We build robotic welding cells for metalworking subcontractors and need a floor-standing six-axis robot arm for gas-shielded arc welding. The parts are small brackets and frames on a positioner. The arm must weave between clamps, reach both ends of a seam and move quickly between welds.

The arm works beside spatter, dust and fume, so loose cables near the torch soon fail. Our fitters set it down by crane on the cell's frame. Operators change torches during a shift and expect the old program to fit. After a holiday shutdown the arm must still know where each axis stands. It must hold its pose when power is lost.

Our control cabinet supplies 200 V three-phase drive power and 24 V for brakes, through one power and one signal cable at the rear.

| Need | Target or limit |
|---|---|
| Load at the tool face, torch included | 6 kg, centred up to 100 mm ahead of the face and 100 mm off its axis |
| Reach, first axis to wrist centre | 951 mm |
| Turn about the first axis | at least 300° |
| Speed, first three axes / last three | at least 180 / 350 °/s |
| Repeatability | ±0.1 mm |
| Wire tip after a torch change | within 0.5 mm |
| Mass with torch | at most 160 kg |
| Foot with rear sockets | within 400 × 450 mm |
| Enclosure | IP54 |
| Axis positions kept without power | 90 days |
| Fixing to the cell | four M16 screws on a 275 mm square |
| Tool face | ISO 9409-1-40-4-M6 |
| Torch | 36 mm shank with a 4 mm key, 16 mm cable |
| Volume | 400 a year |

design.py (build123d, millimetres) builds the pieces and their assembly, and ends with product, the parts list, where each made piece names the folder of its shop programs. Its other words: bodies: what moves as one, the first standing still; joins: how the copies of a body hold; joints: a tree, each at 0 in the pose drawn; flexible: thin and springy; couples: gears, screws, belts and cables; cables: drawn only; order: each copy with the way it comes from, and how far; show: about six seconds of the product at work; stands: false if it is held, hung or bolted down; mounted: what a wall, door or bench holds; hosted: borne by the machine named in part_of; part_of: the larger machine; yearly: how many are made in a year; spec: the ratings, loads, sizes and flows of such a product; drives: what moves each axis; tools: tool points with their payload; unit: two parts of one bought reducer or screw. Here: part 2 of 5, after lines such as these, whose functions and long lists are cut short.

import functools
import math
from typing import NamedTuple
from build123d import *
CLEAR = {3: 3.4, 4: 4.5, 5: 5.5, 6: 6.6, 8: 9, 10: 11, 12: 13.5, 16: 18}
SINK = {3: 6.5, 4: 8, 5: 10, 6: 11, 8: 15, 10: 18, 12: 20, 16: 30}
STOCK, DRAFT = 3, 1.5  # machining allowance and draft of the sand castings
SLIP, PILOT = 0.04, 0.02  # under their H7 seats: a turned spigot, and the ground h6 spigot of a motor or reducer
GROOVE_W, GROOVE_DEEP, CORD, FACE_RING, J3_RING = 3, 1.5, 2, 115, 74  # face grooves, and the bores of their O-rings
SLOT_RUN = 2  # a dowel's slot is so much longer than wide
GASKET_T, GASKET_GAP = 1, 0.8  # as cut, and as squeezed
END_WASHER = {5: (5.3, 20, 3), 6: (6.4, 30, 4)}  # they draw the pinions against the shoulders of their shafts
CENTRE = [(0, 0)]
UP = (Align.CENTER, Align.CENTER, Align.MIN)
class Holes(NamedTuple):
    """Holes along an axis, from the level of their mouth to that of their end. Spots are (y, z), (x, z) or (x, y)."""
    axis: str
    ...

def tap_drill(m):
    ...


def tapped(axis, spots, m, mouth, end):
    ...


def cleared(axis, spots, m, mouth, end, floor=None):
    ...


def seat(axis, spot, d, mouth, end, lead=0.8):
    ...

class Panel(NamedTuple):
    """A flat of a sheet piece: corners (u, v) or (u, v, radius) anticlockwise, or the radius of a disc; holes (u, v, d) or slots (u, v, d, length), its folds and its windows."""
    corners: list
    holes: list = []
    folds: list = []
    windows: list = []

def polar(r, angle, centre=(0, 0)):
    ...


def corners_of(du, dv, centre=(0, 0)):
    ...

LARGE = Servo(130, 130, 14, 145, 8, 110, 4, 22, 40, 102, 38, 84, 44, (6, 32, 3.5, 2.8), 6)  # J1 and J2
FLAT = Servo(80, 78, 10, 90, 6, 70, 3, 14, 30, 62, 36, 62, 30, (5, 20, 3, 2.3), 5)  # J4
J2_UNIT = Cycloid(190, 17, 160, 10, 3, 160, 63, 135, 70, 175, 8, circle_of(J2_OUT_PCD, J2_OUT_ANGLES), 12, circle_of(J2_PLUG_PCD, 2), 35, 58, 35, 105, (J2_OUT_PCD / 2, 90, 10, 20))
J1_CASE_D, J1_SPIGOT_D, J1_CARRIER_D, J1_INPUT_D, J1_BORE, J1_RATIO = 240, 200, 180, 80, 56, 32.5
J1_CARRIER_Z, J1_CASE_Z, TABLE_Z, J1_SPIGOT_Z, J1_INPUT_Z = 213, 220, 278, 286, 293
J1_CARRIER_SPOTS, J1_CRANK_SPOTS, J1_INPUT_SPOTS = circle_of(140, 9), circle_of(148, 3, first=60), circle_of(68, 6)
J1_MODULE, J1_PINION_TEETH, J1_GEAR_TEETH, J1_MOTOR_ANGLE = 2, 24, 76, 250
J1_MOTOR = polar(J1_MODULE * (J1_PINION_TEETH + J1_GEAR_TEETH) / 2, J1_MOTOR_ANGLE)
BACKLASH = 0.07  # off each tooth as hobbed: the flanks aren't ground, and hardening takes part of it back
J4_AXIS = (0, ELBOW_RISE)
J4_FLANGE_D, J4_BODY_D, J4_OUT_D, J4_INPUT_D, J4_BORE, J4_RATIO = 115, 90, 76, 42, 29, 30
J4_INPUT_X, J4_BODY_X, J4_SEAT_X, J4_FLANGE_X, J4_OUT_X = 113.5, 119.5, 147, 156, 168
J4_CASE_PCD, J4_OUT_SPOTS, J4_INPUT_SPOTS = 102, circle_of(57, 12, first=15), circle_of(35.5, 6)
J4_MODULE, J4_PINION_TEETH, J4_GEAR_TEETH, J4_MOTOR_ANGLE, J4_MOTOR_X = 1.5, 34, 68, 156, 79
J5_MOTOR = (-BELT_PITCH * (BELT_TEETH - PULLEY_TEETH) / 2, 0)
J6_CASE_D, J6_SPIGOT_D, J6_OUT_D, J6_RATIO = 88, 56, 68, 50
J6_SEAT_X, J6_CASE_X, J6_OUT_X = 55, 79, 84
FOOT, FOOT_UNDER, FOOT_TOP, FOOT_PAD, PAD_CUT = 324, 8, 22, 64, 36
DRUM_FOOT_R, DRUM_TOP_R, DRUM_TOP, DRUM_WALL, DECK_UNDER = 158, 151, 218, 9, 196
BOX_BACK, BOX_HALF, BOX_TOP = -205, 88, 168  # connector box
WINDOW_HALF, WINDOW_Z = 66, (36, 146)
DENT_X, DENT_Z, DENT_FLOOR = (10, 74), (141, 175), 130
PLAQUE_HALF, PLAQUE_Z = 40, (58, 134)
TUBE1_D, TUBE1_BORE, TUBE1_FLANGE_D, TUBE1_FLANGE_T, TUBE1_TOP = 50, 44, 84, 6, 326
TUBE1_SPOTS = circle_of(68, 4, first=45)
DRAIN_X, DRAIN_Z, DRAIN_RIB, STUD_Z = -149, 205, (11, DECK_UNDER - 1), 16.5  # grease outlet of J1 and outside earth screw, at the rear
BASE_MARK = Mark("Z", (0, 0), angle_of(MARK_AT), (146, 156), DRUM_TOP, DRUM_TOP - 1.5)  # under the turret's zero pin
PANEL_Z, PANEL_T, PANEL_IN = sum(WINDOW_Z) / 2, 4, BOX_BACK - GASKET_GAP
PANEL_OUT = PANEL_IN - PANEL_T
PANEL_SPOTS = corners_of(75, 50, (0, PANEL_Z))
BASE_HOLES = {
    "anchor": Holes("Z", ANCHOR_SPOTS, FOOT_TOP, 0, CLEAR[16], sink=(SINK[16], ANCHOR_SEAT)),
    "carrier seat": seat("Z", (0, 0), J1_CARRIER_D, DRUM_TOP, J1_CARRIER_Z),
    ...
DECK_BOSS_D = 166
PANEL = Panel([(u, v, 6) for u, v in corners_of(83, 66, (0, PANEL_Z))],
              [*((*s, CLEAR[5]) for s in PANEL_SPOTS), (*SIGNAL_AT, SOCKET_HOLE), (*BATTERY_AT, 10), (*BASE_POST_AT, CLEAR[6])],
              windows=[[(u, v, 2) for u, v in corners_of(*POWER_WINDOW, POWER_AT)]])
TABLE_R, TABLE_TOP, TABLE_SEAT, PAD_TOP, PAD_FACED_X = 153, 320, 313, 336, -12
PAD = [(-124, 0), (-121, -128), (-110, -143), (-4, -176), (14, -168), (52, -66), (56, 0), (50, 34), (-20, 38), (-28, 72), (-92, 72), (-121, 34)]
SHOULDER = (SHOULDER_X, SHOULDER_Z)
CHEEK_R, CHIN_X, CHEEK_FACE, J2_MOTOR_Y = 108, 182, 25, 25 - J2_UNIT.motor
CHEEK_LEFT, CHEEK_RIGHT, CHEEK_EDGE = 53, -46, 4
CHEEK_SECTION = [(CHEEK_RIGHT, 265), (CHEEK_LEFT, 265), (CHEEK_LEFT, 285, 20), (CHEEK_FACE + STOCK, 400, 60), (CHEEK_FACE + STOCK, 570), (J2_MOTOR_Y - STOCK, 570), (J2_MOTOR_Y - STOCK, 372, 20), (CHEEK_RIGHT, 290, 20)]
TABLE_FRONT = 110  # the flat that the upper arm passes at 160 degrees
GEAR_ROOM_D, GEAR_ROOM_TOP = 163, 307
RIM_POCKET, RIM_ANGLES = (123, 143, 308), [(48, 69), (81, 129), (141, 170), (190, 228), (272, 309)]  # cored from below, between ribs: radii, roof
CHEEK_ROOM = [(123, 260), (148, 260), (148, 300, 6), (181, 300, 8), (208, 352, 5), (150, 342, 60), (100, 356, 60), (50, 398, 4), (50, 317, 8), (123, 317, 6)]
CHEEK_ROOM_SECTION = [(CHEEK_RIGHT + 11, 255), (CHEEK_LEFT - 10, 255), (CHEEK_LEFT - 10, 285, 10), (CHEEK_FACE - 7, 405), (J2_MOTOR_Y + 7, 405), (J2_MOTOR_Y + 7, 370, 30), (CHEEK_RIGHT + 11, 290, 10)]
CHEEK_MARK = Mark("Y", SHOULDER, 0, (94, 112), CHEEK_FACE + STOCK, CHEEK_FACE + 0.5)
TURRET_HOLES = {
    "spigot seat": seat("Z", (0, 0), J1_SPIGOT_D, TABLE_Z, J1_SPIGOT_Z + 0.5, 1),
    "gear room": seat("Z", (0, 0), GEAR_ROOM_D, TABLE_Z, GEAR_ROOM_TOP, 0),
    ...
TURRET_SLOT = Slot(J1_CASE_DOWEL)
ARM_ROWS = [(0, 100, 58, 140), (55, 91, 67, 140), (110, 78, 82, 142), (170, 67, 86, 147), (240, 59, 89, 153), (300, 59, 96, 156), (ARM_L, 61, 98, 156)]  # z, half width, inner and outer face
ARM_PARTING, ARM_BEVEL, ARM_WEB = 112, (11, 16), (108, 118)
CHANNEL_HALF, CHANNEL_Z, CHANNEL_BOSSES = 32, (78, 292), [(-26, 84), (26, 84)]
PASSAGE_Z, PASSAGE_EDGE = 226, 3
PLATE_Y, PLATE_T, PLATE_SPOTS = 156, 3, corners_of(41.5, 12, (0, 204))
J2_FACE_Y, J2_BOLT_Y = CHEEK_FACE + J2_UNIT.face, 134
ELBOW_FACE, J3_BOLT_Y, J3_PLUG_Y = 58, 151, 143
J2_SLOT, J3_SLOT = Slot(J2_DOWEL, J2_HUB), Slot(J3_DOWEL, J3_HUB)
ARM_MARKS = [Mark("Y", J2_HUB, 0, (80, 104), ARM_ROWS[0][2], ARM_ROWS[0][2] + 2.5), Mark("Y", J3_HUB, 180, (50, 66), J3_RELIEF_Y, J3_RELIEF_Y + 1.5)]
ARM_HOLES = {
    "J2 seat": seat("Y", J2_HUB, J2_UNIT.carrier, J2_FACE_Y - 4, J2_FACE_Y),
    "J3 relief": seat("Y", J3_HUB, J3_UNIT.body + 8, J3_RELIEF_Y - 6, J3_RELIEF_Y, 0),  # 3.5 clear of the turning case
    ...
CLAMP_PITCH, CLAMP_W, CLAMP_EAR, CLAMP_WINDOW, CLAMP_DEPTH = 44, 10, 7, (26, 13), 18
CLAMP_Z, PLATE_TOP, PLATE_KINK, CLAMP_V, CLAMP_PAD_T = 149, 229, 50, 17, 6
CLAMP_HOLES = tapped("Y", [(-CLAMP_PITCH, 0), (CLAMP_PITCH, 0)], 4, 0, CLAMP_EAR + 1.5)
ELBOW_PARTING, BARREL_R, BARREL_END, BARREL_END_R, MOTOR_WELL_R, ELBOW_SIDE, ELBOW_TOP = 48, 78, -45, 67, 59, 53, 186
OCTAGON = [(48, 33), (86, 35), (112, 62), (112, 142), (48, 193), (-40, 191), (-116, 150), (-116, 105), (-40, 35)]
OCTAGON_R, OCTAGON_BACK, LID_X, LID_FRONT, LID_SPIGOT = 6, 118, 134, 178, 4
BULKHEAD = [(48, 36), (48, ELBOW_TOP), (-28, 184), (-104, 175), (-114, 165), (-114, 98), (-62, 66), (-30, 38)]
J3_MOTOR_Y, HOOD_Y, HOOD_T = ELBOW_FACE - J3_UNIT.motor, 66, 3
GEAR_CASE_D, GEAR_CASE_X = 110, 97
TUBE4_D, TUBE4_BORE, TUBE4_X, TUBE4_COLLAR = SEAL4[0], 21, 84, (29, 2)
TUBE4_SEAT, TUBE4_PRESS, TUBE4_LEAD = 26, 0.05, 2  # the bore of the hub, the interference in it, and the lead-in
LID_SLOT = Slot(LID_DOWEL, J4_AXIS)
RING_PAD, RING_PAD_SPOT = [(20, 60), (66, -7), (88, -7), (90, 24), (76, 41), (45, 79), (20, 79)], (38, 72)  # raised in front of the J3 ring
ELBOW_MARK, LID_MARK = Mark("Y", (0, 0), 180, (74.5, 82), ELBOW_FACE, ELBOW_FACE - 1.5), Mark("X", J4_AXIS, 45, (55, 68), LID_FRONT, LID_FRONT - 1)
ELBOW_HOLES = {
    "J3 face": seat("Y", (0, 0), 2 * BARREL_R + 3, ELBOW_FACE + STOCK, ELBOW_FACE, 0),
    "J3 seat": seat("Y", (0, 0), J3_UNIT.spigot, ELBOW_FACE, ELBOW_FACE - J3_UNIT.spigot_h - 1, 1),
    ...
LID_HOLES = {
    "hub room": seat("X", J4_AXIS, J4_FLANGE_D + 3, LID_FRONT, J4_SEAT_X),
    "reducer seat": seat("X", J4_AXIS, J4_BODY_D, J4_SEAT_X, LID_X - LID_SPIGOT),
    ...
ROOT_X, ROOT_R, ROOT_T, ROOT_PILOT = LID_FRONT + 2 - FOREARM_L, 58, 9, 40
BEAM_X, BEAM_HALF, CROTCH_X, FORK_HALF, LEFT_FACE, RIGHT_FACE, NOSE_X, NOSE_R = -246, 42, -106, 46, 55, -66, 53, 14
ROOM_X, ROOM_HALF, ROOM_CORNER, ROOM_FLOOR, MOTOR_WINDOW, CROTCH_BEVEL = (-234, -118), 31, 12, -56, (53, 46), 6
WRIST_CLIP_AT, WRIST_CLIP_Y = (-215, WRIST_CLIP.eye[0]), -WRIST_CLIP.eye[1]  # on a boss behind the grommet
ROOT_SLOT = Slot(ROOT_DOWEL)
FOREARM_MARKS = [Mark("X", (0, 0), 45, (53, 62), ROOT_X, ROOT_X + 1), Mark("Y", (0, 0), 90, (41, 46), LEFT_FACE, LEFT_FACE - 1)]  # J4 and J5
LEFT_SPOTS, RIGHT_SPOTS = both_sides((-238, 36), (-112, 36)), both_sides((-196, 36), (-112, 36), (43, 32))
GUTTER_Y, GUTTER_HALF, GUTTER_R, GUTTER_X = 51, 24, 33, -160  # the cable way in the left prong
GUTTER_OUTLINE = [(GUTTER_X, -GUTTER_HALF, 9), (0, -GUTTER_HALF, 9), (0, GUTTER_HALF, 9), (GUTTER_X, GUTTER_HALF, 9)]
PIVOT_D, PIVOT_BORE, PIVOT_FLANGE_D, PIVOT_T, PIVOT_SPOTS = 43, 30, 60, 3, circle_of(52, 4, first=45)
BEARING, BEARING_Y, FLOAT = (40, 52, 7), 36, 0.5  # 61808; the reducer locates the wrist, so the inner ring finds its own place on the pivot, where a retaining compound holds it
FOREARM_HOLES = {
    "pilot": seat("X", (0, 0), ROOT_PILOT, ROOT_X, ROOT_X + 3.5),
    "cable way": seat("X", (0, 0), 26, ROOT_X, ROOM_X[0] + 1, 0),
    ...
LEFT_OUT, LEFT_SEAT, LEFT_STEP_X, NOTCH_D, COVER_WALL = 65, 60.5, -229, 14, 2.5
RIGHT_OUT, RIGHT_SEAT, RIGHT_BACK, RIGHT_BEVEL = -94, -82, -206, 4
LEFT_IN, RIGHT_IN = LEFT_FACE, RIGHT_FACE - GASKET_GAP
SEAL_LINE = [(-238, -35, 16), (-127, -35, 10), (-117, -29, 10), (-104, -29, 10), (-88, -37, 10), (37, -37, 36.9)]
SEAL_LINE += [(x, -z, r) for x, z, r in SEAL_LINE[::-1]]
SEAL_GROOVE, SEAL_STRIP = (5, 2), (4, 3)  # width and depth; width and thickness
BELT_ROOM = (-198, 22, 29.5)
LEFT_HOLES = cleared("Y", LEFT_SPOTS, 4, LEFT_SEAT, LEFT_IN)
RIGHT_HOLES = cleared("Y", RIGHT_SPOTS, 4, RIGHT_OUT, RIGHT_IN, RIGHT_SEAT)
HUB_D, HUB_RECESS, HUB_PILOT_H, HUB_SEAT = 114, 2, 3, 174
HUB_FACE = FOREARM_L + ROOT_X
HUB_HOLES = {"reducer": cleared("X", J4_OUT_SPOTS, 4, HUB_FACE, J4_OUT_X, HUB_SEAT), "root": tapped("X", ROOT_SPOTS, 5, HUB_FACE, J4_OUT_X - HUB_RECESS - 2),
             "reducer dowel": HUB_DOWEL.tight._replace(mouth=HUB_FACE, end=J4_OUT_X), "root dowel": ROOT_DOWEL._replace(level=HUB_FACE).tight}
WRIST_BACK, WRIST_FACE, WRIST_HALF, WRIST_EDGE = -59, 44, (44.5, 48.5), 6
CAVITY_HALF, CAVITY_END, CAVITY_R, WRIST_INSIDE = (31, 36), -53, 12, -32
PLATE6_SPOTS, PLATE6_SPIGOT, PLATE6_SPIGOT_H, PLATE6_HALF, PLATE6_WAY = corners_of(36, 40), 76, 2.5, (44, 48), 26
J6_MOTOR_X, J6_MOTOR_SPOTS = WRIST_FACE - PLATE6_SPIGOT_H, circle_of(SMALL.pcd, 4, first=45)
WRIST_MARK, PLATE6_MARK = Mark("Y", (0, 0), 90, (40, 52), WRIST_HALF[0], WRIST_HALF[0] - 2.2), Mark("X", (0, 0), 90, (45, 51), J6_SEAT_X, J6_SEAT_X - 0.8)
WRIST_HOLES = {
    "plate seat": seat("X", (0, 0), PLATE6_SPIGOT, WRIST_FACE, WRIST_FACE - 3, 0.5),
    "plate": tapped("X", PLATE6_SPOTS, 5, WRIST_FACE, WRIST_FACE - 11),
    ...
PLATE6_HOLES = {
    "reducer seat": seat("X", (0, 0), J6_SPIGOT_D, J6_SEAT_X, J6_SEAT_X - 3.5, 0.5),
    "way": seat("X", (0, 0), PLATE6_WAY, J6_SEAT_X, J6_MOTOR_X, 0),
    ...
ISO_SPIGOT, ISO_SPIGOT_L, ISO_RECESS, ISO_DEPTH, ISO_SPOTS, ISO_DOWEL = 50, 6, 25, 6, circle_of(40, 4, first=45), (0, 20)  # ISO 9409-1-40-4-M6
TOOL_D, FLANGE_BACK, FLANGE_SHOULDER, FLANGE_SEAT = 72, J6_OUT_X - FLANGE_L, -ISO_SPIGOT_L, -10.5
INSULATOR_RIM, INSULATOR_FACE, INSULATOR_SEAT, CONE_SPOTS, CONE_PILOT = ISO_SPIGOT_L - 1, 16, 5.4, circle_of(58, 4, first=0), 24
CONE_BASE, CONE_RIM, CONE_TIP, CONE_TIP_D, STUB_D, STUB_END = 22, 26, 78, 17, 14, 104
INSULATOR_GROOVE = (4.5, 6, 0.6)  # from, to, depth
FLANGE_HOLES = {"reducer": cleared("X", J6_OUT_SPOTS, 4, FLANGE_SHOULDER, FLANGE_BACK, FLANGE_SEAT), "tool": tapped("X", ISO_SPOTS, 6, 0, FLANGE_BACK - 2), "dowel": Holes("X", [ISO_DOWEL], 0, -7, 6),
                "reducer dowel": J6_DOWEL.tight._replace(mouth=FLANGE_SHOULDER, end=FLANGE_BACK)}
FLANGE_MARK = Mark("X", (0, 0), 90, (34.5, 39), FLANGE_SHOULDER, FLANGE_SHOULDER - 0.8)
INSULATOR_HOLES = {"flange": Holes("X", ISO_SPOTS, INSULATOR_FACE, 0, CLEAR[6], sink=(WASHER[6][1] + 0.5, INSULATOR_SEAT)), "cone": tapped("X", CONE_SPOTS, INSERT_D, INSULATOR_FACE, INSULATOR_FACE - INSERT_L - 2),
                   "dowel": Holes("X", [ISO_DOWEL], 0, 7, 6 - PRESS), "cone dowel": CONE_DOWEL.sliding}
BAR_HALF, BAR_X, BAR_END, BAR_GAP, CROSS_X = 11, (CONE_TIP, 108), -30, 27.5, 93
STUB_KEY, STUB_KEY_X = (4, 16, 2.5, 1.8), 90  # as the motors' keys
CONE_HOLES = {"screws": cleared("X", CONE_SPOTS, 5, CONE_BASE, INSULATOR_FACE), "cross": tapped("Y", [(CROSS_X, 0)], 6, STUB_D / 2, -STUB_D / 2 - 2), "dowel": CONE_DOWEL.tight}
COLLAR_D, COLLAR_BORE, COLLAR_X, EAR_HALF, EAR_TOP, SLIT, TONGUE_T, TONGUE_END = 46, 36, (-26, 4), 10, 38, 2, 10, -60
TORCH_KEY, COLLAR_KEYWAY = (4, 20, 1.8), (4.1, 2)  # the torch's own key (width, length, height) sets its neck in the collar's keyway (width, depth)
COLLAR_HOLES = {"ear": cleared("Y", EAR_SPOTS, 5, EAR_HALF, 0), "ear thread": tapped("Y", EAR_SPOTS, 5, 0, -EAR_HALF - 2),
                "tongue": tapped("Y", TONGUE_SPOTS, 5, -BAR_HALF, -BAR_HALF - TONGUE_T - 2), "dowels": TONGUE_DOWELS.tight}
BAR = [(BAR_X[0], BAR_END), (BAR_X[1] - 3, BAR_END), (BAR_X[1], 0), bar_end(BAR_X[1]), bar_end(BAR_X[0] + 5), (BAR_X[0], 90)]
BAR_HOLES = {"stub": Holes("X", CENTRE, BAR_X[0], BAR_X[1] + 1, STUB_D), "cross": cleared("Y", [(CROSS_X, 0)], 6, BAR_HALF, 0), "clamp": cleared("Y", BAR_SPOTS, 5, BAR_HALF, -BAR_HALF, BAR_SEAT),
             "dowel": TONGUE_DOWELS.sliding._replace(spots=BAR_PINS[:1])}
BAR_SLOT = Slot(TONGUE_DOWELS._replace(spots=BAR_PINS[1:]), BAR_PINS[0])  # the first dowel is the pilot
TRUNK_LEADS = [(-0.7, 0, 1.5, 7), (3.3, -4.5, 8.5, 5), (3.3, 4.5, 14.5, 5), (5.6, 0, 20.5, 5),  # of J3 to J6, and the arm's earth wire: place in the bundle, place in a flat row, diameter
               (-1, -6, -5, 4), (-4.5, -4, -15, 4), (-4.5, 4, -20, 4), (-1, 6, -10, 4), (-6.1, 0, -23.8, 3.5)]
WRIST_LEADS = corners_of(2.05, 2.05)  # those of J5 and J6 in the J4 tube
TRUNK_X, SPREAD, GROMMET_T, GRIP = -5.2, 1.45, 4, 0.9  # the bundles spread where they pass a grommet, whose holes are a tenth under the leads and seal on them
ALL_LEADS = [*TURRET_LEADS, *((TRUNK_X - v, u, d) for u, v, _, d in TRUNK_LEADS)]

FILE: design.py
J1_GROMMET = Panel(TURRET_HOLES["tube way"].d / 2 - 0.1, [(SPREAD * x, SPREAD * y, GRIP * d) for x, y, d in ALL_LEADS])
J4_GROMMET = Panel(FOREARM_HOLES["cable way"].d / 2 - 0.1, [(-SPREAD * v, SPREAD * u, GRIP * lead[3]) for (u, v), lead in zip(WRIST_LEADS, TRUNK_LEADS[4:])])
J1_GROMMET_PLANE, J4_GROMMET_PLANE = Plane.XY.offset(PAD_TOP - 1 - GROMMET_T), Plane.YZ.offset(ROOM_X[0] - 1 - GROMMET_T)


# ================================================================ features
def point(axis, spot, level):
    return Vector({"X": (level, *spot), "Y": (spot[0], level, spot[1]), "Z": (*spot, level)}[axis])


def plane(axis, level=0):
    return {"X": Plane.YZ.offset(level), "Y": Plane.XZ.offset(-level), "Z": Plane.XY.offset(level)}[axis]


def mount(axis, spot, level, way=1, turn=0):
    """A frame at the spot with its z along the axis (way 1) or against it, and its x turned as the bolt circles count."""
    across = point(axis, polar(1, turn), 0)
    return Location(Plane(point(axis, spot, level), x_dir=across, z_dir=point(axis, (0, 0), way)))


def outline(corners):
    """A face through corners (u, v), or (u, v, radius) where they are rounded."""
    with BuildSketch() as shape:
        Polygon(*[c[:2] for c in corners], align=None)
        for r in sorted({c[2] for c in corners if len(c) > 2 and c[2]}):
            fillet([v for v in shape.vertices() if any(c[2:] == (r,) and math.dist(c[:2], (v.X, v.Y)) < 1e-5 for c in corners)], r)
    face = shape.face()
    return face if face.normal_at().Z > 0 else -face


def rounded(corners, r):
    return [(*c, r) for c in corners]


def span(u0, u1, v0, v1, r=0):
    return rounded([(u0, v0), (u1, v0), (u1, v1), (u0, v1)], r)


def prism(axis, shape, start, end, taper=0, mode=Mode.ADD):
    """Extrudes corners or a face along an axis; with a taper it narrows from start to end."""
    face = plane(axis, start) * (outline(shape) if isinstance(shape, list) else shape)
    way = point(axis, (0, 0), 1 if end > start else -1)
    extrude(face if face.normal_at().dot(way) > 0 else -face, amount=abs(end - start), taper=taper, mode=mode)


def drafted(axis, shape, low, parting, high, taper=DRAFT):
    """A solid that narrows both ways from the parting."""
    with BuildPart() as solid:
        prism(axis, shape, parting, low, taper)
        prism(axis, shape, parting, high, taper)
    return solid.part


def hollow(axis, corners, mouth, floor, taper, r):
    """Cuts a cast pocket: drafted, and blended into its floor."""
    with BuildPart(mode=Mode.PRIVATE) as sand:
        prism(axis, corners, mouth, floor, taper)
        fillet(sand.faces().sort_by(Axis((0, 0, 0), point(axis, (0, 0), floor - mouth)))[-1].edges(), r)
    add(sand.part, mode=Mode.SUBTRACT)


def rod(axis, spots, d, start, end, mode=Mode.ADD):
    with Locations(*[mount(axis, s, start, 1 if end > start else -1) for s in spots]):
        Cylinder(d / 2, abs(end - start), align=UP, mode=mode)


def turned(axis, profile, spot=(0, 0), mode=Mode.ADD):
    """Revolves a half section, given as (radius, level) or (radius, level, corner radius), about an axis through the spot."""
    frame = Plane(point(axis, spot, 0), x_dir=point(axis, (1, 0), 0), z_dir=point(axis, (1, 0), 0).cross(point(axis, (0, 0), 1)))
    revolve(frame * outline(profile), Axis(frame.origin, frame.y_dir), mode=mode)


def hole_section(h):
    """Half a hole, as (radius, depth): counterbore or lead-in, the hole, and the tap drill's run-out."""
    r, deep = h.d / 2, abs(h.end - h.mouth)
    mouth = [(h.sink[0] / 2, 0), (h.sink[0] / 2, abs(h.sink[1] - h.mouth)), (r, abs(h.sink[1] - h.mouth))] if h.sink else [(r + h.lead, 0), (r, h.lead)] if h.lead else [(r, 0)]
    run_out = [(tap_drill(h.d) / 2, deep), (tap_drill(h.d) / 2, abs(h.drilled - h.mouth))] if h.tap else []
    return [(0, 0), *mouth, (r, deep), *run_out, (0, abs(h.drilled - h.mouth))]


def cut_holes(*groups):
    for h in groups:
        cutter = Solid.revolve(Plane.XZ * Face(Wire.make_polygon(hole_section(h))), 360, Axis.Z)
        add([mount(h.axis, s, h.mouth, h.way) * cutter for s in h.spots], mode=Mode.SUBTRACT)


def cut_slots(*slots):
    for s in slots:
        h = s.pin.sliding
        with BuildSketch(mount(h.axis, h.spots[0], h.mouth, h.way, s.angle)) as mouth:
            SlotCenterToCenter(SLOT_RUN, s.width)
        extrude(mouth.sketch, amount=abs(h.end - h.mouth), mode=Mode.SUBTRACT)


def ring_groove(axis, spot, level, way=-1, bore=FACE_RING):
    turned(axis, span((bore + CORD - GROOVE_W) / 2, (bore + CORD + GROOVE_W) / 2, *sorted((level, level + way * GROOVE_DEEP))), spot, Mode.SUBTRACT)


def cut_marks(*marks):
    for m in marks:
        way, high = math.copysign(1, m.level - m.floor), abs(m.level - m.floor) + 0.5
        with BuildPart(mode=Mode.PRIVATE) as groove:
            prism("X", [(0, 0), (high, high), (-high, high)], *m.radii)
            for r, turn in zip(m.radii, (1, -1)):
                revolve(plane("X", r) * outline([(0, 0), (high, high), (0, high)]), Axis((r, 0, 0), (0, 0, turn)), 180)
        add(mount(m.axis, m.centre, m.floor, way, m.angle) * groove.part, mode=Mode.SUBTRACT)


def keyway(bore, width, deep):
    """The section of a keyway below a bore."""
    return span(-width / 2, width / 2, -bore / 2 - deep, 0)


def shifted(corners, by):
    """An anticlockwise outline with round corners, moved outward."""
    moved = []
    for a, b, c in zip(corners[-1:] + corners[:-1], corners, corners[1:] + corners[:1]):
        into, out = (Vector(q[0] - p[0], q[1] - p[1]).normalized() for p, q in ((a, b), (b, c)))
        step = (into + out).cross(Vector(0, 0, by / (1 + into.dot(out))))
        moved.append((b[0] + step.X, b[1] + step.Y, b[2] + by * math.copysign(1, into.cross(out).Z)))
    return moved


def face_off(axis, level, way, region=span(-400, 400, -400, 600)):
    """Takes the machining stock off, from the level outward."""
    prism(axis, region, level, level + way * 12, mode=Mode.SUBTRACT)


def fold_edge(fold):
    """The frame of a bend's first line: x from b toward a, y out of the panel."""
    return Pos(*fold.b) * Rot(0, 0, math.degrees(math.atan2(fold.a[1] - fold.b[1], fold.a[0] - fold.b[0])))


def folded_frame(fold, t):
    """Where a fold's panel lies; every bend has an inside radius of one thickness."""
    hinge = Pos(0, 0, 2 * t if fold.angle > 0 else -t)
    return fold_edge(fold) * hinge * Rot(fold.angle, 0, 0) * hinge.inverse()


def panel_face(panel):
    with BuildSketch() as flat:
        add(outline(panel.corners) if isinstance(panel.corners, list) else disc(panel.corners))
        for u, v, d, *length in panel.holes:
            with Locations((u, v)):
                SlotOverall(length[0], d, mode=Mode.SUBTRACT) if length else Circle(d / 2, mode=Mode.SUBTRACT)
        for window in panel.windows:
            add(outline(window), mode=Mode.SUBTRACT)
    return flat.face()


def sheet(panel, t, frame):
    """A panel of thickness t on the frame, with its bends and all that hangs on them."""
    extrude(frame * panel_face(panel), amount=t, dir=Plane(frame).z_dir)
    for fold in panel.folds:
        edge = frame * fold_edge(fold)
        hinge = Plane(edge * Pos(0, 0, 2 * t if fold.angle > 0 else -t))
        section = edge * (Plane.XZ * outline(span(0, math.dist(fold.a, fold.b), 0, t)))
        revolve(section, Axis(hinge.origin, hinge.x_dir * math.copysign(1, fold.angle)), abs(fold.angle))
        sheet(fold.panel, t, frame * folded_frame(fold, t))


def gear_face(module, teeth):
    """Involute teeth of 20 degrees, one on +x, with the hob's root fillet."""
    pitch_r, alpha = module * teeth / 2, math.radians(20)
    base_r, tip_r, root_r = pitch_r * math.cos(alpha), pitch_r + module, pitch_r - 1.25 * module

    def half(r):
        a = math.acos(min(base_r / r, 1))
        return math.degrees((math.pi * module / 2 - BACKLASH) / (2 * pitch_r) + math.tan(alpha) - alpha - math.tan(a) + a)

    form_r = root_r + 0.45 * module
    foot = half(form_r) + math.degrees(0.33 * module / root_r)
    side = [(root_r, foot), (root_r + 0.13 * module, half(form_r) + 0.3 * (foot - half(form_r))), (form_r, half(form_r)), (pitch_r, half(pitch_r)), (tip_r, half(tip_r))]
    edges = []
    for k in range(teeth):
        mid = 360 * k / teeth
        up, down = [polar(r, mid - a) for r, a in side], [polar(r, mid + a) for r, a in side[::-1]]
        arcs = [up[:3], up[2:], [up[-1], polar(tip_r, mid), down[0]], down[:3], down[2:], [down[-1], polar(root_r, mid + 180 / teeth), polar(root_r, mid + 360 / teeth - foot)]]
        edges += [Edge.make_three_point_arc(*a) for a in arcs]
    return Face(Wire(edges))


def disc(r, at=(0, 0)):
    return Pos(*at) * Face(Wire.make_circle(r))


# ================================================================ castings, as they leave the sand and as machined
# Those of aluminium are ordered in temper T6: the foundry solution-treats and ages them before any cut
def drum_r(z):
    return DRUM_FOOT_R + (DRUM_TOP_R - DRUM_FOOT_R) * (z - FOOT_TOP) / (DRUM_TOP - FOOT_TOP)


@functools.cache
def base_room():
    """The inside of the bell and of the connector box, with the print on which its core stands."""
    r = drum_r(FOOT_UNDER) - DRUM_WALL
    with BuildPart() as room:
        add(drafted("Z", span(BOX_BACK + 13, -100, DRUM_WALL - BOX_HALF, BOX_HALF - DRUM_WALL, 12), -40, FOOT_UNDER, BOX_TOP - DRUM_WALL))
        fillet(room.faces().sort_by(Axis.Z)[-1].edges(), 5)
        turned("Z", [(0, -40), (r - 1.5, -40), (r, FOOT_UNDER), (DRUM_TOP_R - DRUM_WALL, DECK_UNDER + 6, 12), (DECK_BOSS_D / 2 + 2, DECK_UNDER + 6, 3), (DECK_BOSS_D / 2 - 2, DECK_UNDER - STOCK), (0, DECK_UNDER - STOCK)])
        prism("X", [(DENT_FLOOR - 11, 210), (DENT_FLOOR - 8, DENT_Z[0] - 8, 12), (160, DENT_Z[0] - 45), (160, 210)], -120, 120, mode=Mode.SUBTRACT)  # wall behind the dents
        prism("X", [(-DRAIN_RIB[0], DRAIN_RIB[1], 4), (*DRAIN_RIB, 4), (DRAIN_RIB[0] + 2, 210), (-DRAIN_RIB[0] - 2, 210)], -160, -78, mode=Mode.SUBTRACT)  # rib of the grease outlet
    return room.part


@functools.cache
def base_body():
    """A drum on a square foot, with the connector box at its rear."""
    top, half, back = DRUM_TOP + STOCK, FOOT / 2, BOX_BACK - STOCK - 3
    with BuildPart() as body:
        turned("Z", [(0, FOOT_UNDER), (DRUM_FOOT_R + 3, FOOT_UNDER), (DRUM_FOOT_R + 2.7, FOOT_TOP), (DRUM_FOOT_R, FOOT_TOP, 2.5), (drum_r(top), top), (0, top)])
        prism("Z", span(-half, half, -half, half, 8), FOOT_UNDER, FOOT_TOP, DRAFT)
        with BuildPart() as box:
            prism("Z", span(back, -100, -BOX_HALF - 3, BOX_HALF + 3, 10), FOOT_UNDER, BOX_TOP, DRAFT)
            fillet(box.faces().sort_by(Axis.Z)[-1].edges(), 5)
        near = half - FOOT_PAD
        for a, b in corners_of(1, 1):
            pad = [(half, half), (near, half), (near, near + PAD_CUT), (near + PAD_CUT, near), (half, near)]
            prism("Z", [(a * x, b * y, 8) for x, y in pad], FOOT_UNDER, -STOCK, DRAFT)
        with BuildPart() as plaque:  # raised rim of the maker's plaque
            turned("Z", [(100, PLAQUE_Z[0]), *((drum_r(z) + 2.5, z) for z in PLAQUE_Z), (100, PLAQUE_Z[1])])
            prism("Y", span(-PLAQUE_HALF, PLAQUE_HALF, 0, 200), 120, 170, mode=Mode.INTERSECT)
            prism("Y", span(5 - PLAQUE_HALF, PLAQUE_HALF - 5, PLAQUE_Z[0] + 5, PLAQUE_Z[1] - 5, 3), 100, 180, mode=Mode.SUBTRACT)
        for x0, x1 in (DENT_X, (-DENT_X[1], -DENT_X[0])):
            hollow("Y", span(x0, x1, *DENT_Z, 8), 156, DENT_FLOOR, 8, 3)
    return body.part


def base_window():
    with BuildPart() as window:
        prism("X", span(-WINDOW_HALF, WINDOW_HALF, *WINDOW_Z, 14), BOX_BACK - 6, BOX_BACK + 25)
    return window.part


def make_base():
    with BuildPart() as base:
        add(base_body())
        add([base_room(), base_window()], mode=Mode.SUBTRACT)
        face_off("Z", 0, -1)
        face_off("Z", DRUM_TOP, 1)
        face_off("X", BOX_BACK, -1)
        rod("Z", CENTRE, DECK_BOSS_D + 6, DECK_UNDER - STOCK, DECK_UNDER, Mode.SUBTRACT)
        face_off("X", DRAIN_X, -1, span(-60, 60, DECK_UNDER, DRUM_TOP + 1))
        cut_holes(*BASE_HOLES.values())
        cut_marks(BASE_MARK)
    return base.part


@functools.cache
def turret_core():
    """The gear room, the way of the cable tube with its print, the pockets under the rim and the hollow of the cheek."""
    inner, outer, roof = RIM_POCKET
    with BuildPart() as cheek:
        prism("Y", CHEEK_ROOM, CHEEK_RIGHT, CHEEK_LEFT)
        prism("X", CHEEK_ROOM_SECTION, 0, 300, mode=Mode.INTERSECT)
    with BuildPart() as core:
        turned("Z", [(0, TABLE_Z - 18), (GEAR_ROOM_D / 2 - STOCK, TABLE_Z - 18), (GEAR_ROOM_D / 2 - STOCK, GEAR_ROOM_TOP - STOCK, 5), (TUBE1_D / 2, GEAR_ROOM_TOP - STOCK, 4), (TUBE1_D / 2, PAD_TOP + 45), (0, PAD_TOP + 45)])
        for start, end in RIM_ANGLES:
            revolve(Rot(0, 0, start) * (Plane.XZ * outline([(inner - 1, TABLE_Z - 18), (outer + 1, TABLE_Z - 18), (outer, roof, 6), (inner, roof, 6)])), Axis.Z, end - start)
        add(cheek.part)
    return core.part


@functools.cache
def turret_body():
    """Table, motor pad and shoulder cheek, parted on the arm's plane."""
    low = TABLE_Z - STOCK - 3
    with BuildSketch() as plan:
        Circle(TABLE_R)
        add(outline([(TABLE_FRONT + 1.5, 30), (170, 30), (170, 170), (TABLE_FRONT - 1.5, 170)]), mode=Mode.SUBTRACT)
        fillet(plan.vertices().sort_by(Axis.Y)[-1], 40)
    with BuildPart() as pad:
        prism("Z", rounded(PAD, 6), low - 5, PAD_TOP + 12)
        add(drafted("Y", span(-170, 170, low, PAD_TOP + STOCK + 3), -190, 0, 170, 1.1), mode=Mode.INTERSECT)
    with BuildSketch() as profile:
        with BuildLine():
            front, rear = polar(CHEEK_R, -24, SHOULDER), polar(CHEEK_R, 178, SHOULDER)
            Polyline(rear, (rear[0] - 6, low), (CHIN_X - 3, low), front)
            ThreePointArc(front, polar(CHEEK_R, 90, SHOULDER), rear)
        make_face()
        fillet([v for v in profile.vertices() if v.Y > low + 1], 80)
        fillet(profile.vertices().group_by(Axis.Y)[0].sort_by(Axis.X)[-1], 10)
    with BuildPart() as cheek:
        add(drafted("Y", profile.face(), -60, 0, 60, 1.1))
        prism("X", CHEEK_SECTION, 0, 300, mode=Mode.INTERSECT)
        fillet([e for e in cheek.edges(Select.NEW) if e.bounding_box().max.Z > low + 1.5], CHEEK_EDGE)
    with BuildPart() as casting:
        prism("Z", plan.face(), low - 5, TABLE_TOP + 12)
        add(drafted("Y", span(-170, 170, low, TABLE_TOP), -170, 0, 170, 1.1), mode=Mode.INTERSECT)
        fillet([e for e in casting.edges() if e.bounding_box().min.Z > TABLE_TOP - 5 and e.bounding_box().size.Y > 1], 6)
        add([pad.part, cheek.part])
    return casting.part


def make_turret():
    with BuildPart() as turret:
        add(turret_body())
        add(turret_core(), mode=Mode.SUBTRACT)
        face_off("Z", TABLE_Z, -1)
        face_off("Z", PAD_TOP, 1, span(-140, PAD_FACED_X, -190, 90))
        cut_holes(*TURRET_HOLES.values())
        cut_slots(TURRET_SLOT)
        ring_groove("Z", J1_MOTOR, PAD_TOP)
        ring_groove("Y", SHOULDER, J2_MOTOR_Y, 1)
        cut_marks(CHEEK_MARK)
    return turret.part


def arm_section(half, inner, outer):
    """Half the arm's section, as (x, y): drafted flanks between a small inner and a wide outer bevel."""
    lean = math.tan(math.radians(2))
    low, high = half - lean * (ARM_PARTING - inner - 4), half - lean * (outer - ARM_BEVEL[1] - ARM_PARTING)
    return [(low - 4, inner), (low, inner + 4), (half, ARM_PARTING), (high, outer - ARM_BEVEL[1]), (high - ARM_BEVEL[0], outer)]


@functools.cache
def arm_casting():
    """A waisted, cranked beam between two round hubs: cable channel outside, ribbed pockets inside."""
    with BuildPart() as casting:
        sections = [(z, arm_section(*row)) for z, *row in ARM_ROWS]
        loft([Plane.XY.offset(z) * outline(s + [(-x, y) for x, y in s[::-1]]) for z, s in sections])
        for (z, s), way in ((sections[0], 1), (sections[-1], -1)):
            revolve(Plane.XY.offset(z) * outline([(0, s[0][1]), *s, (0, s[-1][1])]), Axis((0, 0, z), (0, way, 0)), 180)
        prism("Y", span(-51, 51, 180, 228, 6), 140, PLATE_Y + STOCK, 3)  # pad of the harness plate
        hollow("Y", span(-CHANNEL_HALF - 2, CHANNEL_HALF + 2, *CHANNEL_Z, 16), PLATE_Y + 6, ARM_WEB[1], 4, 5)
        for x, z in CHANNEL_BOSSES:
            turned("Y", [(0, ARM_WEB[1] - 1), (14, ARM_WEB[1] - 1), (10, 135, 5), (0, 135)], (x, z))
        for pocket in ([(-66, 98), (66, 98), (52, 192), (-52, 192)], [(-50, 202), (50, 202), (45, 292), (-90, 292), (-90, PASSAGE_Z), (-49, PASSAGE_Z)]):
            hollow("Y", rounded(pocket, 10), 70, ARM_WEB[0], 3, 5)
        fillet([e for e in casting.edges(Select.NEW) if e.bounding_box().max.X < -55 and e.bounding_box().min.Y > ARM_WEB[0] - 0.1], PASSAGE_EDGE)
        turned("Y", [(0, 50), (J2_UNIT.body / 2 + 5, 50), (J2_UNIT.body / 2 + 3, J2_FACE_Y - 4, 2), (0, J2_FACE_Y - 4)], mode=Mode.SUBTRACT)
        turned("Y", [(0, 114), (35, 114, 6), (40, 145), (0, 145)], mode=Mode.SUBTRACT)  # dish of the shoulder hub
    return casting.part


def make_upper_arm():
    with BuildPart() as arm:
        add(arm_casting())
        face_off("Y", PLATE_Y, 1, span(-60, 60, 170, 238))
        cut_holes(*ARM_HOLES.values())
        cut_slots(J2_SLOT, J3_SLOT)
        cut_marks(*ARM_MARKS)
    return arm.part


def gear_case_core():
    """The room of the J4 gears as it is cast, and the start of its print."""
    with BuildPart() as core:
        turned("X", [(0, GEAR_CASE_X + STOCK), (GEAR_CASE_D / 2 - STOCK, GEAR_CASE_X + STOCK, 6), (GEAR_CASE_D / 2 - STOCK, LID_X + 16), (0, LID_X + 16)], J4_AXIS)
    return core.part


@functools.cache
def elbow_body():
    """The J3 barrel, the bulkhead of the J4 gear case and the walls between them, parted near the left face."""
    p = ELBOW_PARTING
    with BuildPart() as flange:
        prism("X", rounded(OCTAGON, OCTAGON_R), 110, 145)
        add(drafted("Y", span(OCTAGON_BACK - 1, LID_X + STOCK + 3, 0, 220), -130, p, 130, 1.1), mode=Mode.INTERSECT)
    with BuildPart() as bulkhead:
        prism("X", BULKHEAD, 60, 125)
        prism("Y", span(J4_MOTOR_X - STOCK - 3, 140, 0, 220), p, -130, 1.1, Mode.INTERSECT)
    with BuildPart() as wedge:  # carries the left lobe of the gear case back into the side wall
        loft([plane("X", OCTAGON_BACK + 2) * outline([(p, 44), (84, 46), (109, 66), (109, 138), (100, 144), (p, 150)]),
              plane("X", 42) * outline([(p, 72), (54, 73), (58, 77), (58, 102), (55, 107), (p, 108)])], ruled=True)
    with BuildPart() as casting:
        turned("Y", [(0, ELBOW_FACE + STOCK), (BARREL_R - 0.4, ELBOW_FACE + STOCK), (BARREL_R, p), (BARREL_END_R, BARREL_END, 3), (MOTOR_WELL_R, BARREL_END, 3),
                     (MOTOR_WELL_R - 1.5, J3_MOTOR_Y - STOCK, 2.5), (0, J3_MOTOR_Y - STOCK)])
        add([flange.part, bulkhead.part, wedge.part])
        with BuildPart() as side:
            add(drafted("Y", rounded([(38, 60), (66, 30), (68, -7), (90, -7), (92, 34), (124, 36), (124, ELBOW_TOP), (38, ELBOW_TOP)], 3), p - 8, p, ELBOW_SIDE))
            prism("X", [(p, ELBOW_TOP + 1), (p, ELBOW_TOP), (ELBOW_SIDE + 1, ELBOW_TOP - 14), (ELBOW_SIDE + 1, ELBOW_TOP + 1)], 30, 130, mode=Mode.SUBTRACT)
        prism("Y", span(38, 100, ELBOW_TOP - 12, ELBOW_TOP), p, -28, DRAFT)  # roof
        prism("Y", [(40, 60), (35, 52), (56, 29), (100, 37), (100, 60)], p, -30, DRAFT)  # web under the cable room
        add(drafted("Y", rounded([(10, 88), (35, 88), (35, 140), (-6, 140), (-6, 118)], 6), p - 6, p, HOOD_Y + STOCK))  # boss of the hood
        add(drafted("Y", span(17, 46, 60, 136, 3), p - 6, p, ELBOW_SIDE))
        prism("Y", rounded(RING_PAD, 5), p, ELBOW_FACE, 8)
    return casting.part


def make_elbow_housing():
    with BuildPart() as housing:
        add(elbow_body())
        add(gear_case_core(), mode=Mode.SUBTRACT)
        face_off("X", LID_X, 1)
        face_off("Y", HOOD_Y, 1, span(-20, 50, 80, 150))
        cut_holes(*ELBOW_HOLES.values())
        ring_groove("X", J4_AXIS, LID_X)
        ring_groove("Y", (0, 0), J3_MOTOR_Y, 1, J3_RING)
        cut_marks(ELBOW_MARK)
    return housing.part


@functools.cache
def forearm_room():
    with BuildPart() as room:
        prism("Y", span(*ROOM_X, -ROOM_HALF, ROOM_HALF, ROOM_CORNER), ROOM_FLOOR, LEFT_FACE + 30)
        fillet(room.faces().sort_by(Axis.Y)[0].edges(), 4)
        prism("Y", rounded(corners_of(MOTOR_WINDOW[0] / 2, MOTOR_WINDOW[1] / 2, J5_MOTOR), 5), ROOM_FLOOR, RIGHT_FACE - 30)
        x, z = WRIST_CLIP_AT
        prism("Y", span(x - 7.5, x + 7.5, z - 7.5, ROOM_HALF + 10, 7.4), ROOM_FLOOR - 1, WRIST_CLIP_Y + STOCK, mode=Mode.SUBTRACT)  # boss of the clip
    return room.part


@functools.cache
def forearm_body():
    """A box beam on a round root flange, ending in a fork; parted on its middle plane."""
    left, right, r = LEFT_FACE + STOCK + 1, RIGHT_FACE - STOCK - 1, BEAM_HALF
    plan = [(BEAM_X, right), (NOSE_X, right), (NOSE_X, -FORK_HALF), (CROTCH_X, -FORK_HALF, 8), (CROTCH_X, FORK_HALF, 8), (NOSE_X, FORK_HALF), (NOSE_X, left), (BEAM_X, left)]
    with BuildSketch() as round_end:
        add(outline(span(BEAM_X - 5, 0, -r, r)))
        Circle(r)
    with BuildPart() as ends:
        prism("Y", round_end.face(), 0, left + 1)
        prism("Y", [(BEAM_X - 5, -r), (NOSE_X + 0.1, -r, NOSE_R), (NOSE_X + 0.1, r, NOSE_R), (BEAM_X - 5, r)], 0, right - 1)
    with BuildPart() as root:
        rod("X", CENTRE, 2 * ROOT_R, ROOT_X - 10, ROOT_X + 20)
        add(drafted("Z", span(ROOT_X - STOCK - 1, ROOT_X + ROOT_T + STOCK, -70, 70), -65, 0, 65, 1.1), mode=Mode.INTERSECT)
    with BuildPart() as casting:
        add(drafted("Z", plan, -r - 2, 0, r + 2, 1.1))
        add(ends.part, mode=Mode.INTERSECT)
        add(root.part)
        for s in (1, -1):  # room for the tool's flange at the ends of J5
            prism("Y", [(CROTCH_X + 2, s * (r - CROTCH_BEVEL - 2)), (CROTCH_X + 2, s * (r + 1)), (CROTCH_X - CROTCH_BEVEL - 1, s * (r + 1))], 6 - FORK_HALF, FORK_HALF - 6, mode=Mode.SUBTRACT)
    return casting.part

def gutter():
    """The cable way between the left prong and its cover."""
    with BuildSketch() as way:
        add(outline(GUTTER_OUTLINE))
        Circle(GUTTER_R)
    return way.face()


def make_forearm():
    with BuildPart() as forearm:
        add(forearm_body())
        add(forearm_room(), mode=Mode.SUBTRACT)
        face_off("X", ROOT_X, -1)
        face_off("Y", LEFT_FACE, 1)
        face_off("Y", RIGHT_FACE, -1)
        for way in (1, -1):  # seats of the root screws
            prism("X", span(-ROOT_R, ROOT_R, way * (BEAM_HALF + 1), way * (ROOT_R + 1)), ROOT_X + ROOT_T, ROOT_X + ROOT_T + 6, mode=Mode.SUBTRACT)
        prism("Y", gutter(), GUTTER_Y, LEFT_FACE, mode=Mode.SUBTRACT)
        cut_holes(*FOREARM_HOLES.values())
        cut_slots(ROOT_SLOT)
        cut_marks(*FOREARM_MARKS)
    return forearm.part


@functools.cache
def wrist_room():
    """The room of the J6 motor."""
    with BuildPart() as room:
        prism("X", rounded(corners_of(*CAVITY_HALF), CAVITY_R), WRIST_FACE + STOCK, CAVITY_END, 1.1)
        fillet(room.faces().sort_by(Axis.X)[0].edges(), 3)
    return room.part


@functools.cache
def wrist_body():
    with BuildPart() as body:
        prism("X", rounded(corners_of(*WRIST_HALF), WRIST_EDGE), WRIST_FACE + STOCK, WRIST_BACK, 1.1)
        fillet(body.faces().sort_by(Axis.X)[0].edges(), 3)
    return body.part


def make_wrist_housing():
    with BuildPart() as housing:
        add(wrist_body())
        add(wrist_room(), mode=Mode.SUBTRACT)
        face_off("X", WRIST_FACE, 1)
        cut_holes(*WRIST_HOLES.values())
        cut_marks(WRIST_MARK)
    return housing.part


# ================================================================ milled pieces
LID_BEVEL, COVER_BEVEL = 2, 1.5


def make_gear_case_lid():
    with BuildPart() as lid:
        prism("X", rounded(OCTAGON, OCTAGON_R), LID_X, LID_FRONT)
        chamfer(lid.faces().sort_by(Axis.X)[-1].edges(), LID_BEVEL)
        turned("X", [(0, LID_X), (GEAR_CASE_D / 2 - SLIP / 2, LID_X), (GEAR_CASE_D / 2 - SLIP / 2, LID_X - LID_SPIGOT), (0, LID_X - LID_SPIGOT)], J4_AXIS)
        cut_holes(*LID_HOLES.values())
        cut_slots(LID_SLOT)
        cut_marks(LID_MARK)
    return lid.part


def left_cover_face():
    with BuildSketch() as face:
        add(outline([(BEAM_X + 1, -BEAM_HALF, 4), (0, -BEAM_HALF), (0, BEAM_HALF), (BEAM_X + 1, BEAM_HALF, 4)]))
        Circle(BEAM_HALF)
    return face.face()


def notch(x, z):
    """The room of a screw's head, open to the cover's edge."""
    return span(x - NOTCH_D / 2, x + NOTCH_D / 2, z - math.copysign(NOTCH_D / 2 - 1, z), z + math.copysign(NOTCH_D + 6, z), NOTCH_D / 2 - 0.5)


def make_cable_cover():
    with BuildPart() as cover:
        prism("Y", left_cover_face(), LEFT_IN, LEFT_OUT)
        chamfer(cover.faces().sort_by(Axis.Y)[-1].edges(), COVER_BEVEL)
        face_off("Y", LEFT_SEAT, 1, span(BEAM_X - 5, LEFT_STEP_X, -50, 50))
        for spot in LEFT_SPOTS[2:]:
            prism("Y", notch(*spot), LEFT_SEAT, LEFT_OUT, mode=Mode.SUBTRACT)
        prism("Y", gutter(), LEFT_IN, LEFT_OUT - COVER_WALL, mode=Mode.SUBTRACT)
        with BuildSketch(plane("Y", LEFT_IN)):
            add(outline(shifted(SEAL_LINE, SEAL_GROOVE[0] / 2)))
            add(outline(shifted(SEAL_LINE, -SEAL_GROOVE[0] / 2)), mode=Mode.SUBTRACT)
        extrude(amount=-SEAL_GROOVE[1], mode=Mode.SUBTRACT)
        cut_holes(LEFT_HOLES)
    return cover.part


RIGHT_OUTLINE = [(RIGHT_BACK, -BEAM_HALF, 8), (NOSE_X, -BEAM_HALF, NOSE_R), (NOSE_X, BEAM_HALF, NOSE_R), (RIGHT_BACK, BEAM_HALF, 8)]
BELT_POCKET = span(BELT_ROOM[0], BELT_ROOM[1], -BELT_ROOM[2], BELT_ROOM[2], 10)


def make_belt_cover():
    with BuildPart() as cover:
        prism("Y", RIGHT_OUTLINE, RIGHT_IN, RIGHT_OUT)
        chamfer(cover.faces().sort_by(Axis.Y)[0].edges(), RIGHT_BEVEL)
        prism("Y", BELT_POCKET, RIGHT_IN, RIGHT_OUT + COVER_WALL, mode=Mode.SUBTRACT)
        cut_holes(RIGHT_HOLES)
    return cover.part


class Gasket(NamedTuple):
    axis: str
    level: float  # of its middle
    rim: list
    window: list = []
    spots: list = []
    screw: int = 4
    t: float = GASKET_T


LEFT_GASKET = Gasket("Y", LEFT_IN + SEAL_GROOVE[1] / 2, shifted(SEAL_LINE, SEAL_STRIP[0] / 2), shifted(SEAL_LINE, -SEAL_STRIP[0] / 2), t=SEAL_STRIP[1])
RIGHT_GASKET = Gasket("Y", (RIGHT_FACE + RIGHT_IN) / 2, RIGHT_OUTLINE, BELT_POCKET, RIGHT_SPOTS)
PANEL_GASKET = Gasket("X", (BOX_BACK + PANEL_IN) / 2, PANEL.corners, span(-WINDOW_HALF, WINDOW_HALF, *WINDOW_Z, 14), PANEL_SPOTS, 5)
CLAMP_PAD = Gasket("Y", CLAMP_PAD_T / 2, rounded(corners_of(CLAMP_WINDOW[0] - 1, CLAMP_W / 2), 1), t=CLAMP_PAD_T)


def gasket(sizes):
    low, high = sizes.level - sizes.t / 2, sizes.level + sizes.t / 2
    with BuildPart() as rubber:
        prism(sizes.axis, sizes.rim, low, high)
        if sizes.window:
            prism(sizes.axis, sizes.window, low, high, mode=Mode.SUBTRACT)
        if sizes.spots:
            cut_holes(cleared(sizes.axis, sizes.spots, sizes.screw, low, high))
    return rubber.part


def make_panel_gasket():
    return gasket(PANEL_GASKET)


def make_clamp_pad():  # two grip the leads in each harness clamp
    return gasket(CLAMP_PAD)


def make_cable_cover_gasket():
    return gasket(LEFT_GASKET)


def make_belt_cover_gasket():
    return gasket(RIGHT_GASKET)


PLATE6_OUTLINE = rounded(corners_of(*PLATE6_HALF), 5)


def make_wrist_plate():
    with BuildPart() as plate:
        prism("X", PLATE6_OUTLINE, WRIST_FACE, J6_SEAT_X)
        rod("X", CENTRE, PLATE6_SPIGOT - SLIP, WRIST_FACE, J6_MOTOR_X)
        cut_holes(*PLATE6_HOLES.values())
        cut_marks(PLATE6_MARK)
    return plate.part


def make_torch_arm():
    with BuildPart() as arm:
        prism("Y", rounded(BAR, 2), -BAR_HALF, BAR_HALF)
        cut_holes(*BAR_HOLES.values())
        cut_slots(BAR_SLOT)
        prism("X", keyway(STUB_D, STUB_KEY[0], STUB_KEY[3]), *BAR_X, mode=Mode.SUBTRACT)
    return arm.part


def collar_face():
    with BuildSketch() as face:
        Circle(COLLAR_D / 2)
        add(outline([(-EAR_HALF, 0), (EAR_HALF, 0), (EAR_HALF, EAR_TOP, 2), (-EAR_HALF, EAR_TOP, 2)]))
        add(outline([(-BAR_HALF - TONGUE_T, 0), (-BAR_HALF - TONGUE_T, TONGUE_END, 2), (-BAR_HALF, TONGUE_END, 2), (-BAR_HALF, 0)]))
        fillet([v for v in face.vertices() if abs(math.hypot(v.X, v.Y) - COLLAR_D / 2) < 0.01 and abs(v.Y) > 15], 4.5)
    return face.face()


def make_torch_clamp():
    with BuildPart() as clamp:
        prism("X", collar_face(), *COLLAR_X)
        rod("X", CENTRE, COLLAR_BORE, *COLLAR_X, Mode.SUBTRACT)
        prism("X", span(-SLIT / 2, SLIT / 2, 0, EAR_TOP + 1), *COLLAR_X, mode=Mode.SUBTRACT)
        prism("X", keyway(COLLAR_BORE, *COLLAR_KEYWAY), *COLLAR_X, mode=Mode.SUBTRACT)
        cut_holes(*COLLAR_HOLES.values())
    return clamp.part


def clamp_corners():
    half, deep = CLAMP_WINDOW
    right = [(half, 0, 1), (CLAMP_PITCH + 6, 0, 1), (CLAMP_PITCH + 6, CLAMP_EAR, 1), (half + 4, CLAMP_EAR, 1), (half + 4, CLAMP_DEPTH, 3)]
    return [(half, deep, 1), *right, *((-u, v, r) for u, v, r in right[::-1]), (-half, deep, 1)]


def make_harness_clamp():
    with BuildPart() as clamp:
        prism("Z", clamp_corners(), -CLAMP_W / 2, CLAMP_W / 2)
        cut_holes(CLAMP_HOLES)
    return clamp.part


# ================================================================ turned pieces: half sections as (radius, level)
def j1_tube_section():
    r, b, low = TUBE1_D / 2 - SLIP / 2, TUBE1_BORE / 2, DECK_UNDER - TUBE1_FLANGE_T
    return [(b + 1, low), (TUBE1_FLANGE_D / 2, low), (TUBE1_FLANGE_D / 2, DECK_UNDER), (r, DECK_UNDER), (r, TUBE1_TOP - 2), (r - 0.8, TUBE1_TOP), (b + 1, TUBE1_TOP), (b, TUBE1_TOP - 1), (b, low + 1)]


TUBE1_HOLES = cleared("Z", TUBE1_SPOTS, 5, DECK_UNDER - TUBE1_FLANGE_T, DECK_UNDER)


def make_j1_cable_tube():
    with BuildPart() as tube:
        turned("Z", j1_tube_section())
        cut_holes(TUBE1_HOLES)
    return tube.part


def j4_tube_section():
    """Pressed into the hub up to its collar, on a raised seat: the lip seal's track passes the hub's bore untouched."""
    r, b, fit, front, (collar, high) = TUBE4_D / 2, TUBE4_BORE / 2, (TUBE4_SEAT + TUBE4_PRESS) / 2, HUB_FACE + HUB_PILOT_H, TUBE4_COLLAR
    return [(b + 0.5, TUBE4_X), (r - 0.6, TUBE4_X), (r, TUBE4_X + 1.5), (r, J4_OUT_X - TUBE4_LEAD), (fit, J4_OUT_X), (fit, front - high),
            (collar / 2, front - high), (collar / 2, front), (b + 1, front), (b, front - 1), (b, TUBE4_X + 0.5)]


def make_j4_cable_tube():
    with BuildPart() as tube:
        turned("X", j4_tube_section())
    return tube.part


def hub_section():
    back, b, p, front = J4_OUT_X - HUB_RECESS, TUBE4_SEAT / 2, ROOT_PILOT / 2 - SLIP / 2, HUB_FACE + HUB_PILOT_H
    room, floor = TUBE4_COLLAR[0] / 2 + 0.5, front - TUBE4_COLLAR[1]
    return [(b + 0.5, J4_OUT_X), (J4_OUT_D / 2, J4_OUT_X), (J4_OUT_D / 2, back + 0.5), (J4_OUT_D / 2 + 0.5, back), (HUB_D / 2 - 0.5, back), (HUB_D / 2, back + 0.5), (HUB_D / 2, HUB_FACE),
            (p, HUB_FACE), (p, front - 0.5), (p - 0.5, front), (room, front), (room, floor), (b + 0.5, floor), (b, floor - 0.5), (b, J4_OUT_X + 0.5)]


def make_j4_hub():
    with BuildPart() as hub:
        turned("X", hub_section())
        cut_holes(*HUB_HOLES.values())
    return hub.part


def pivot_section():
    b, nose, pilot, out, shoulder = PIVOT_BORE / 2, BEARING[0] / 2 - 0.015, PIVOT_D / 2 - SLIP / 2, GUTTER_Y + PIVOT_T, BEARING_Y + BEARING[2] + FLOAT
    return [(b + 1, BEARING_Y), (nose - 0.5, BEARING_Y), (nose, BEARING_Y + 0.5), (nose, shoulder), (pilot, shoulder), (pilot, GUTTER_Y), (PIVOT_FLANGE_D / 2, GUTTER_Y), (PIVOT_FLANGE_D / 2, out),
            (b + 2, out), (b, out - 2), (b, BEARING_Y + 1)]


SUNK_HEAD = 6.72  # ISO 10642 M3: the coil of the J6 leads lies over these screws
PIVOT_HOLES = cleared("Y", PIVOT_SPOTS, 3, GUTTER_Y + PIVOT_T, GUTTER_Y)._replace(lead=(SUNK_HEAD - CLEAR[3]) / 2)


def make_wrist_pivot():
    with BuildPart() as pivot:
        turned("Y", pivot_section())
        cut_holes(PIVOT_HOLES)
    return pivot.part


def flange_section():
    r, s, back = TOOL_D / 2, ISO_SPIGOT / 2 - 0.01, FLANGE_BACK - 1.5
    return [(0, FLANGE_BACK), (J6_OUT_D / 2, FLANGE_BACK), (J6_OUT_D / 2, back), (r, back), (r, FLANGE_SHOULDER - 0.5), (r - 0.5, FLANGE_SHOULDER), (s, FLANGE_SHOULDER), (s, -0.5), (s - 0.5, 0),
            (ISO_RECESS / 2 + 0.5, 0), (ISO_RECESS / 2, -0.5), (ISO_RECESS / 2, -ISO_DEPTH), (0, -ISO_DEPTH)]


def make_tool_flange():
    with BuildPart() as flange:
        turned("X", flange_section())
        cut_holes(*FLANGE_HOLES.values())
        cut_marks(FLANGE_MARK)
    return flange.part


def insulator_section():
    r, s, p, back, (start, end, deep) = TOOL_D / 2, ISO_SPIGOT / 2 + 0.02, CONE_PILOT / 2, -INSULATOR_RIM, INSULATOR_GROOVE
    return [(p, 0), (s, 0), (s, back + 0.5), (s + 0.5, back), (r - 0.5, back), (r, back + 0.5), (r, start), (r - deep, start), (r - deep, end), (r, end),
            (r, INSULATOR_FACE - 0.5), (r - 0.5, INSULATOR_FACE), (p + 0.5, INSULATOR_FACE), (p, INSULATOR_FACE - 0.5)]


def make_insulator():
    with BuildPart() as insulator:
        turned("X", insulator_section())
        cut_holes(*INSULATOR_HOLES.values())
    return insulator.part


def cone_section():
    r, p, s = TOOL_D / 2, CONE_PILOT / 2 - 0.03, STUB_D / 2 - SLIP / 2
    return [(0, INSULATOR_FACE - 4), (p - 0.5, INSULATOR_FACE - 4), (p, INSULATOR_FACE - 3.5), (p, INSULATOR_FACE), (r, INSULATOR_FACE), (r, CONE_RIM), (CONE_TIP_D / 2, CONE_TIP - 3), (CONE_TIP_D / 2, CONE_TIP),
            (s, CONE_TIP), (s, STUB_END - 0.8), (s - 0.8, STUB_END), (0, STUB_END)]


def make_torch_cone():
    with BuildPart() as cone:
        turned("X", cone_section())
        with BuildSketch(plane("X", CONE_BASE)):  # flutes for the screws
            with PolarLocations(TOOL_D / 2, len(CONE_SPOTS)):
                SlotCenterToCenter(TOOL_D - 2 * CONE_SPOTS[0][0], SINK[5])
        extrude(amount=CONE_TIP - CONE_BASE, mode=Mode.SUBTRACT)
        with BuildSketch(plane("Z", STUB_KEY[2] - STUB_D / 2)):
            with Locations((STUB_KEY_X, 0)):
                SlotOverall(STUB_KEY[1], STUB_KEY[0])
        extrude(amount=-STUB_KEY[0], mode=Mode.SUBTRACT)
        cut_holes(*CONE_HOLES.values())
    return cone.part


# Gears stand on z = 0. Wheels: width, bore, recess for the input shaft. Pinions: width, hub, length.
J1_WHEEL, J4_WHEEL = (14, J1_BORE, J1_INPUT_D, 3), (13, J4_BORE - 1, J4_INPUT_D, 2.5)
J1_PINION, J4_PINION = (16, 40, 42), (15, 32, 34)
J1_WHEEL_HOLES = cleared("Z", J1_INPUT_SPOTS, 5, J1_WHEEL[0], J1_WHEEL[3], J1_WHEEL[0] - 5.5)
J4_WHEEL_HOLES = cleared("Z", J4_INPUT_SPOTS, 3, J4_WHEEL[0], J4_WHEEL[3])


def wheel(module, teeth, sizes, holes):
    width, bore, recess, deep = sizes
    with BuildPart() as gear:
        extrude(gear_face(module, teeth), amount=width)
        cut_holes(Holes("Z", CENTRE, 0, width, bore), seat("Z", (0, 0), recess, 0, deep, 0.5), holes)
    return gear.part


def set_screw_hole(sizes, servo):
    width, hub, length = sizes
    return tapped("X", [(0, (width + length) / 2)], 6, hub / 2, servo.shaft / 2 - 2)


def washer_room(sizes, servo):
    """Its floor stands 1 beyond the end of the shaft."""
    return Holes("Z", CENTRE, 0, sizes[2] - (servo.shaft_l - servo.shoulder[1]) - 1, END_WASHER[servo.end_screw][1] + 1)


def pinion(module, teeth, sizes, servo):
    width, hub, length = sizes
    with BuildPart() as gear:
        extrude(gear_face(module, teeth), amount=width)
        turned("Z", [(0, width), (hub / 2, width), (hub / 2, length - 0.5), (hub / 2 - 0.5, length), (0, length)])
        cut_holes(seat("Z", (0, 0), servo.shaft, length, 0, 0.5), washer_room(sizes, servo), set_screw_hole(sizes, servo))
        prism("Z", span(0, servo.shaft / 2 + servo.key[3], -servo.key[0] / 2, servo.key[0] / 2), 0, length, mode=Mode.SUBTRACT)  # keyway DIN 6885
    return gear.part


def make_j1_gear():
    return wheel(J1_MODULE, J1_GEAR_TEETH, J1_WHEEL, J1_WHEEL_HOLES)


def make_j4_gear():
    return wheel(J4_MODULE, J4_GEAR_TEETH, J4_WHEEL, J4_WHEEL_HOLES)


def make_j1_pinion():
    return pinion(J1_MODULE, J1_PINION_TEETH, J1_PINION, LARGE)


def make_j4_pinion():
    return pinion(J4_MODULE, J4_PINION_TEETH, J4_PINION, FLAT)


# ================================================================ sheet pieces and board
PANEL_PLANE = plane("X", PANEL_OUT)
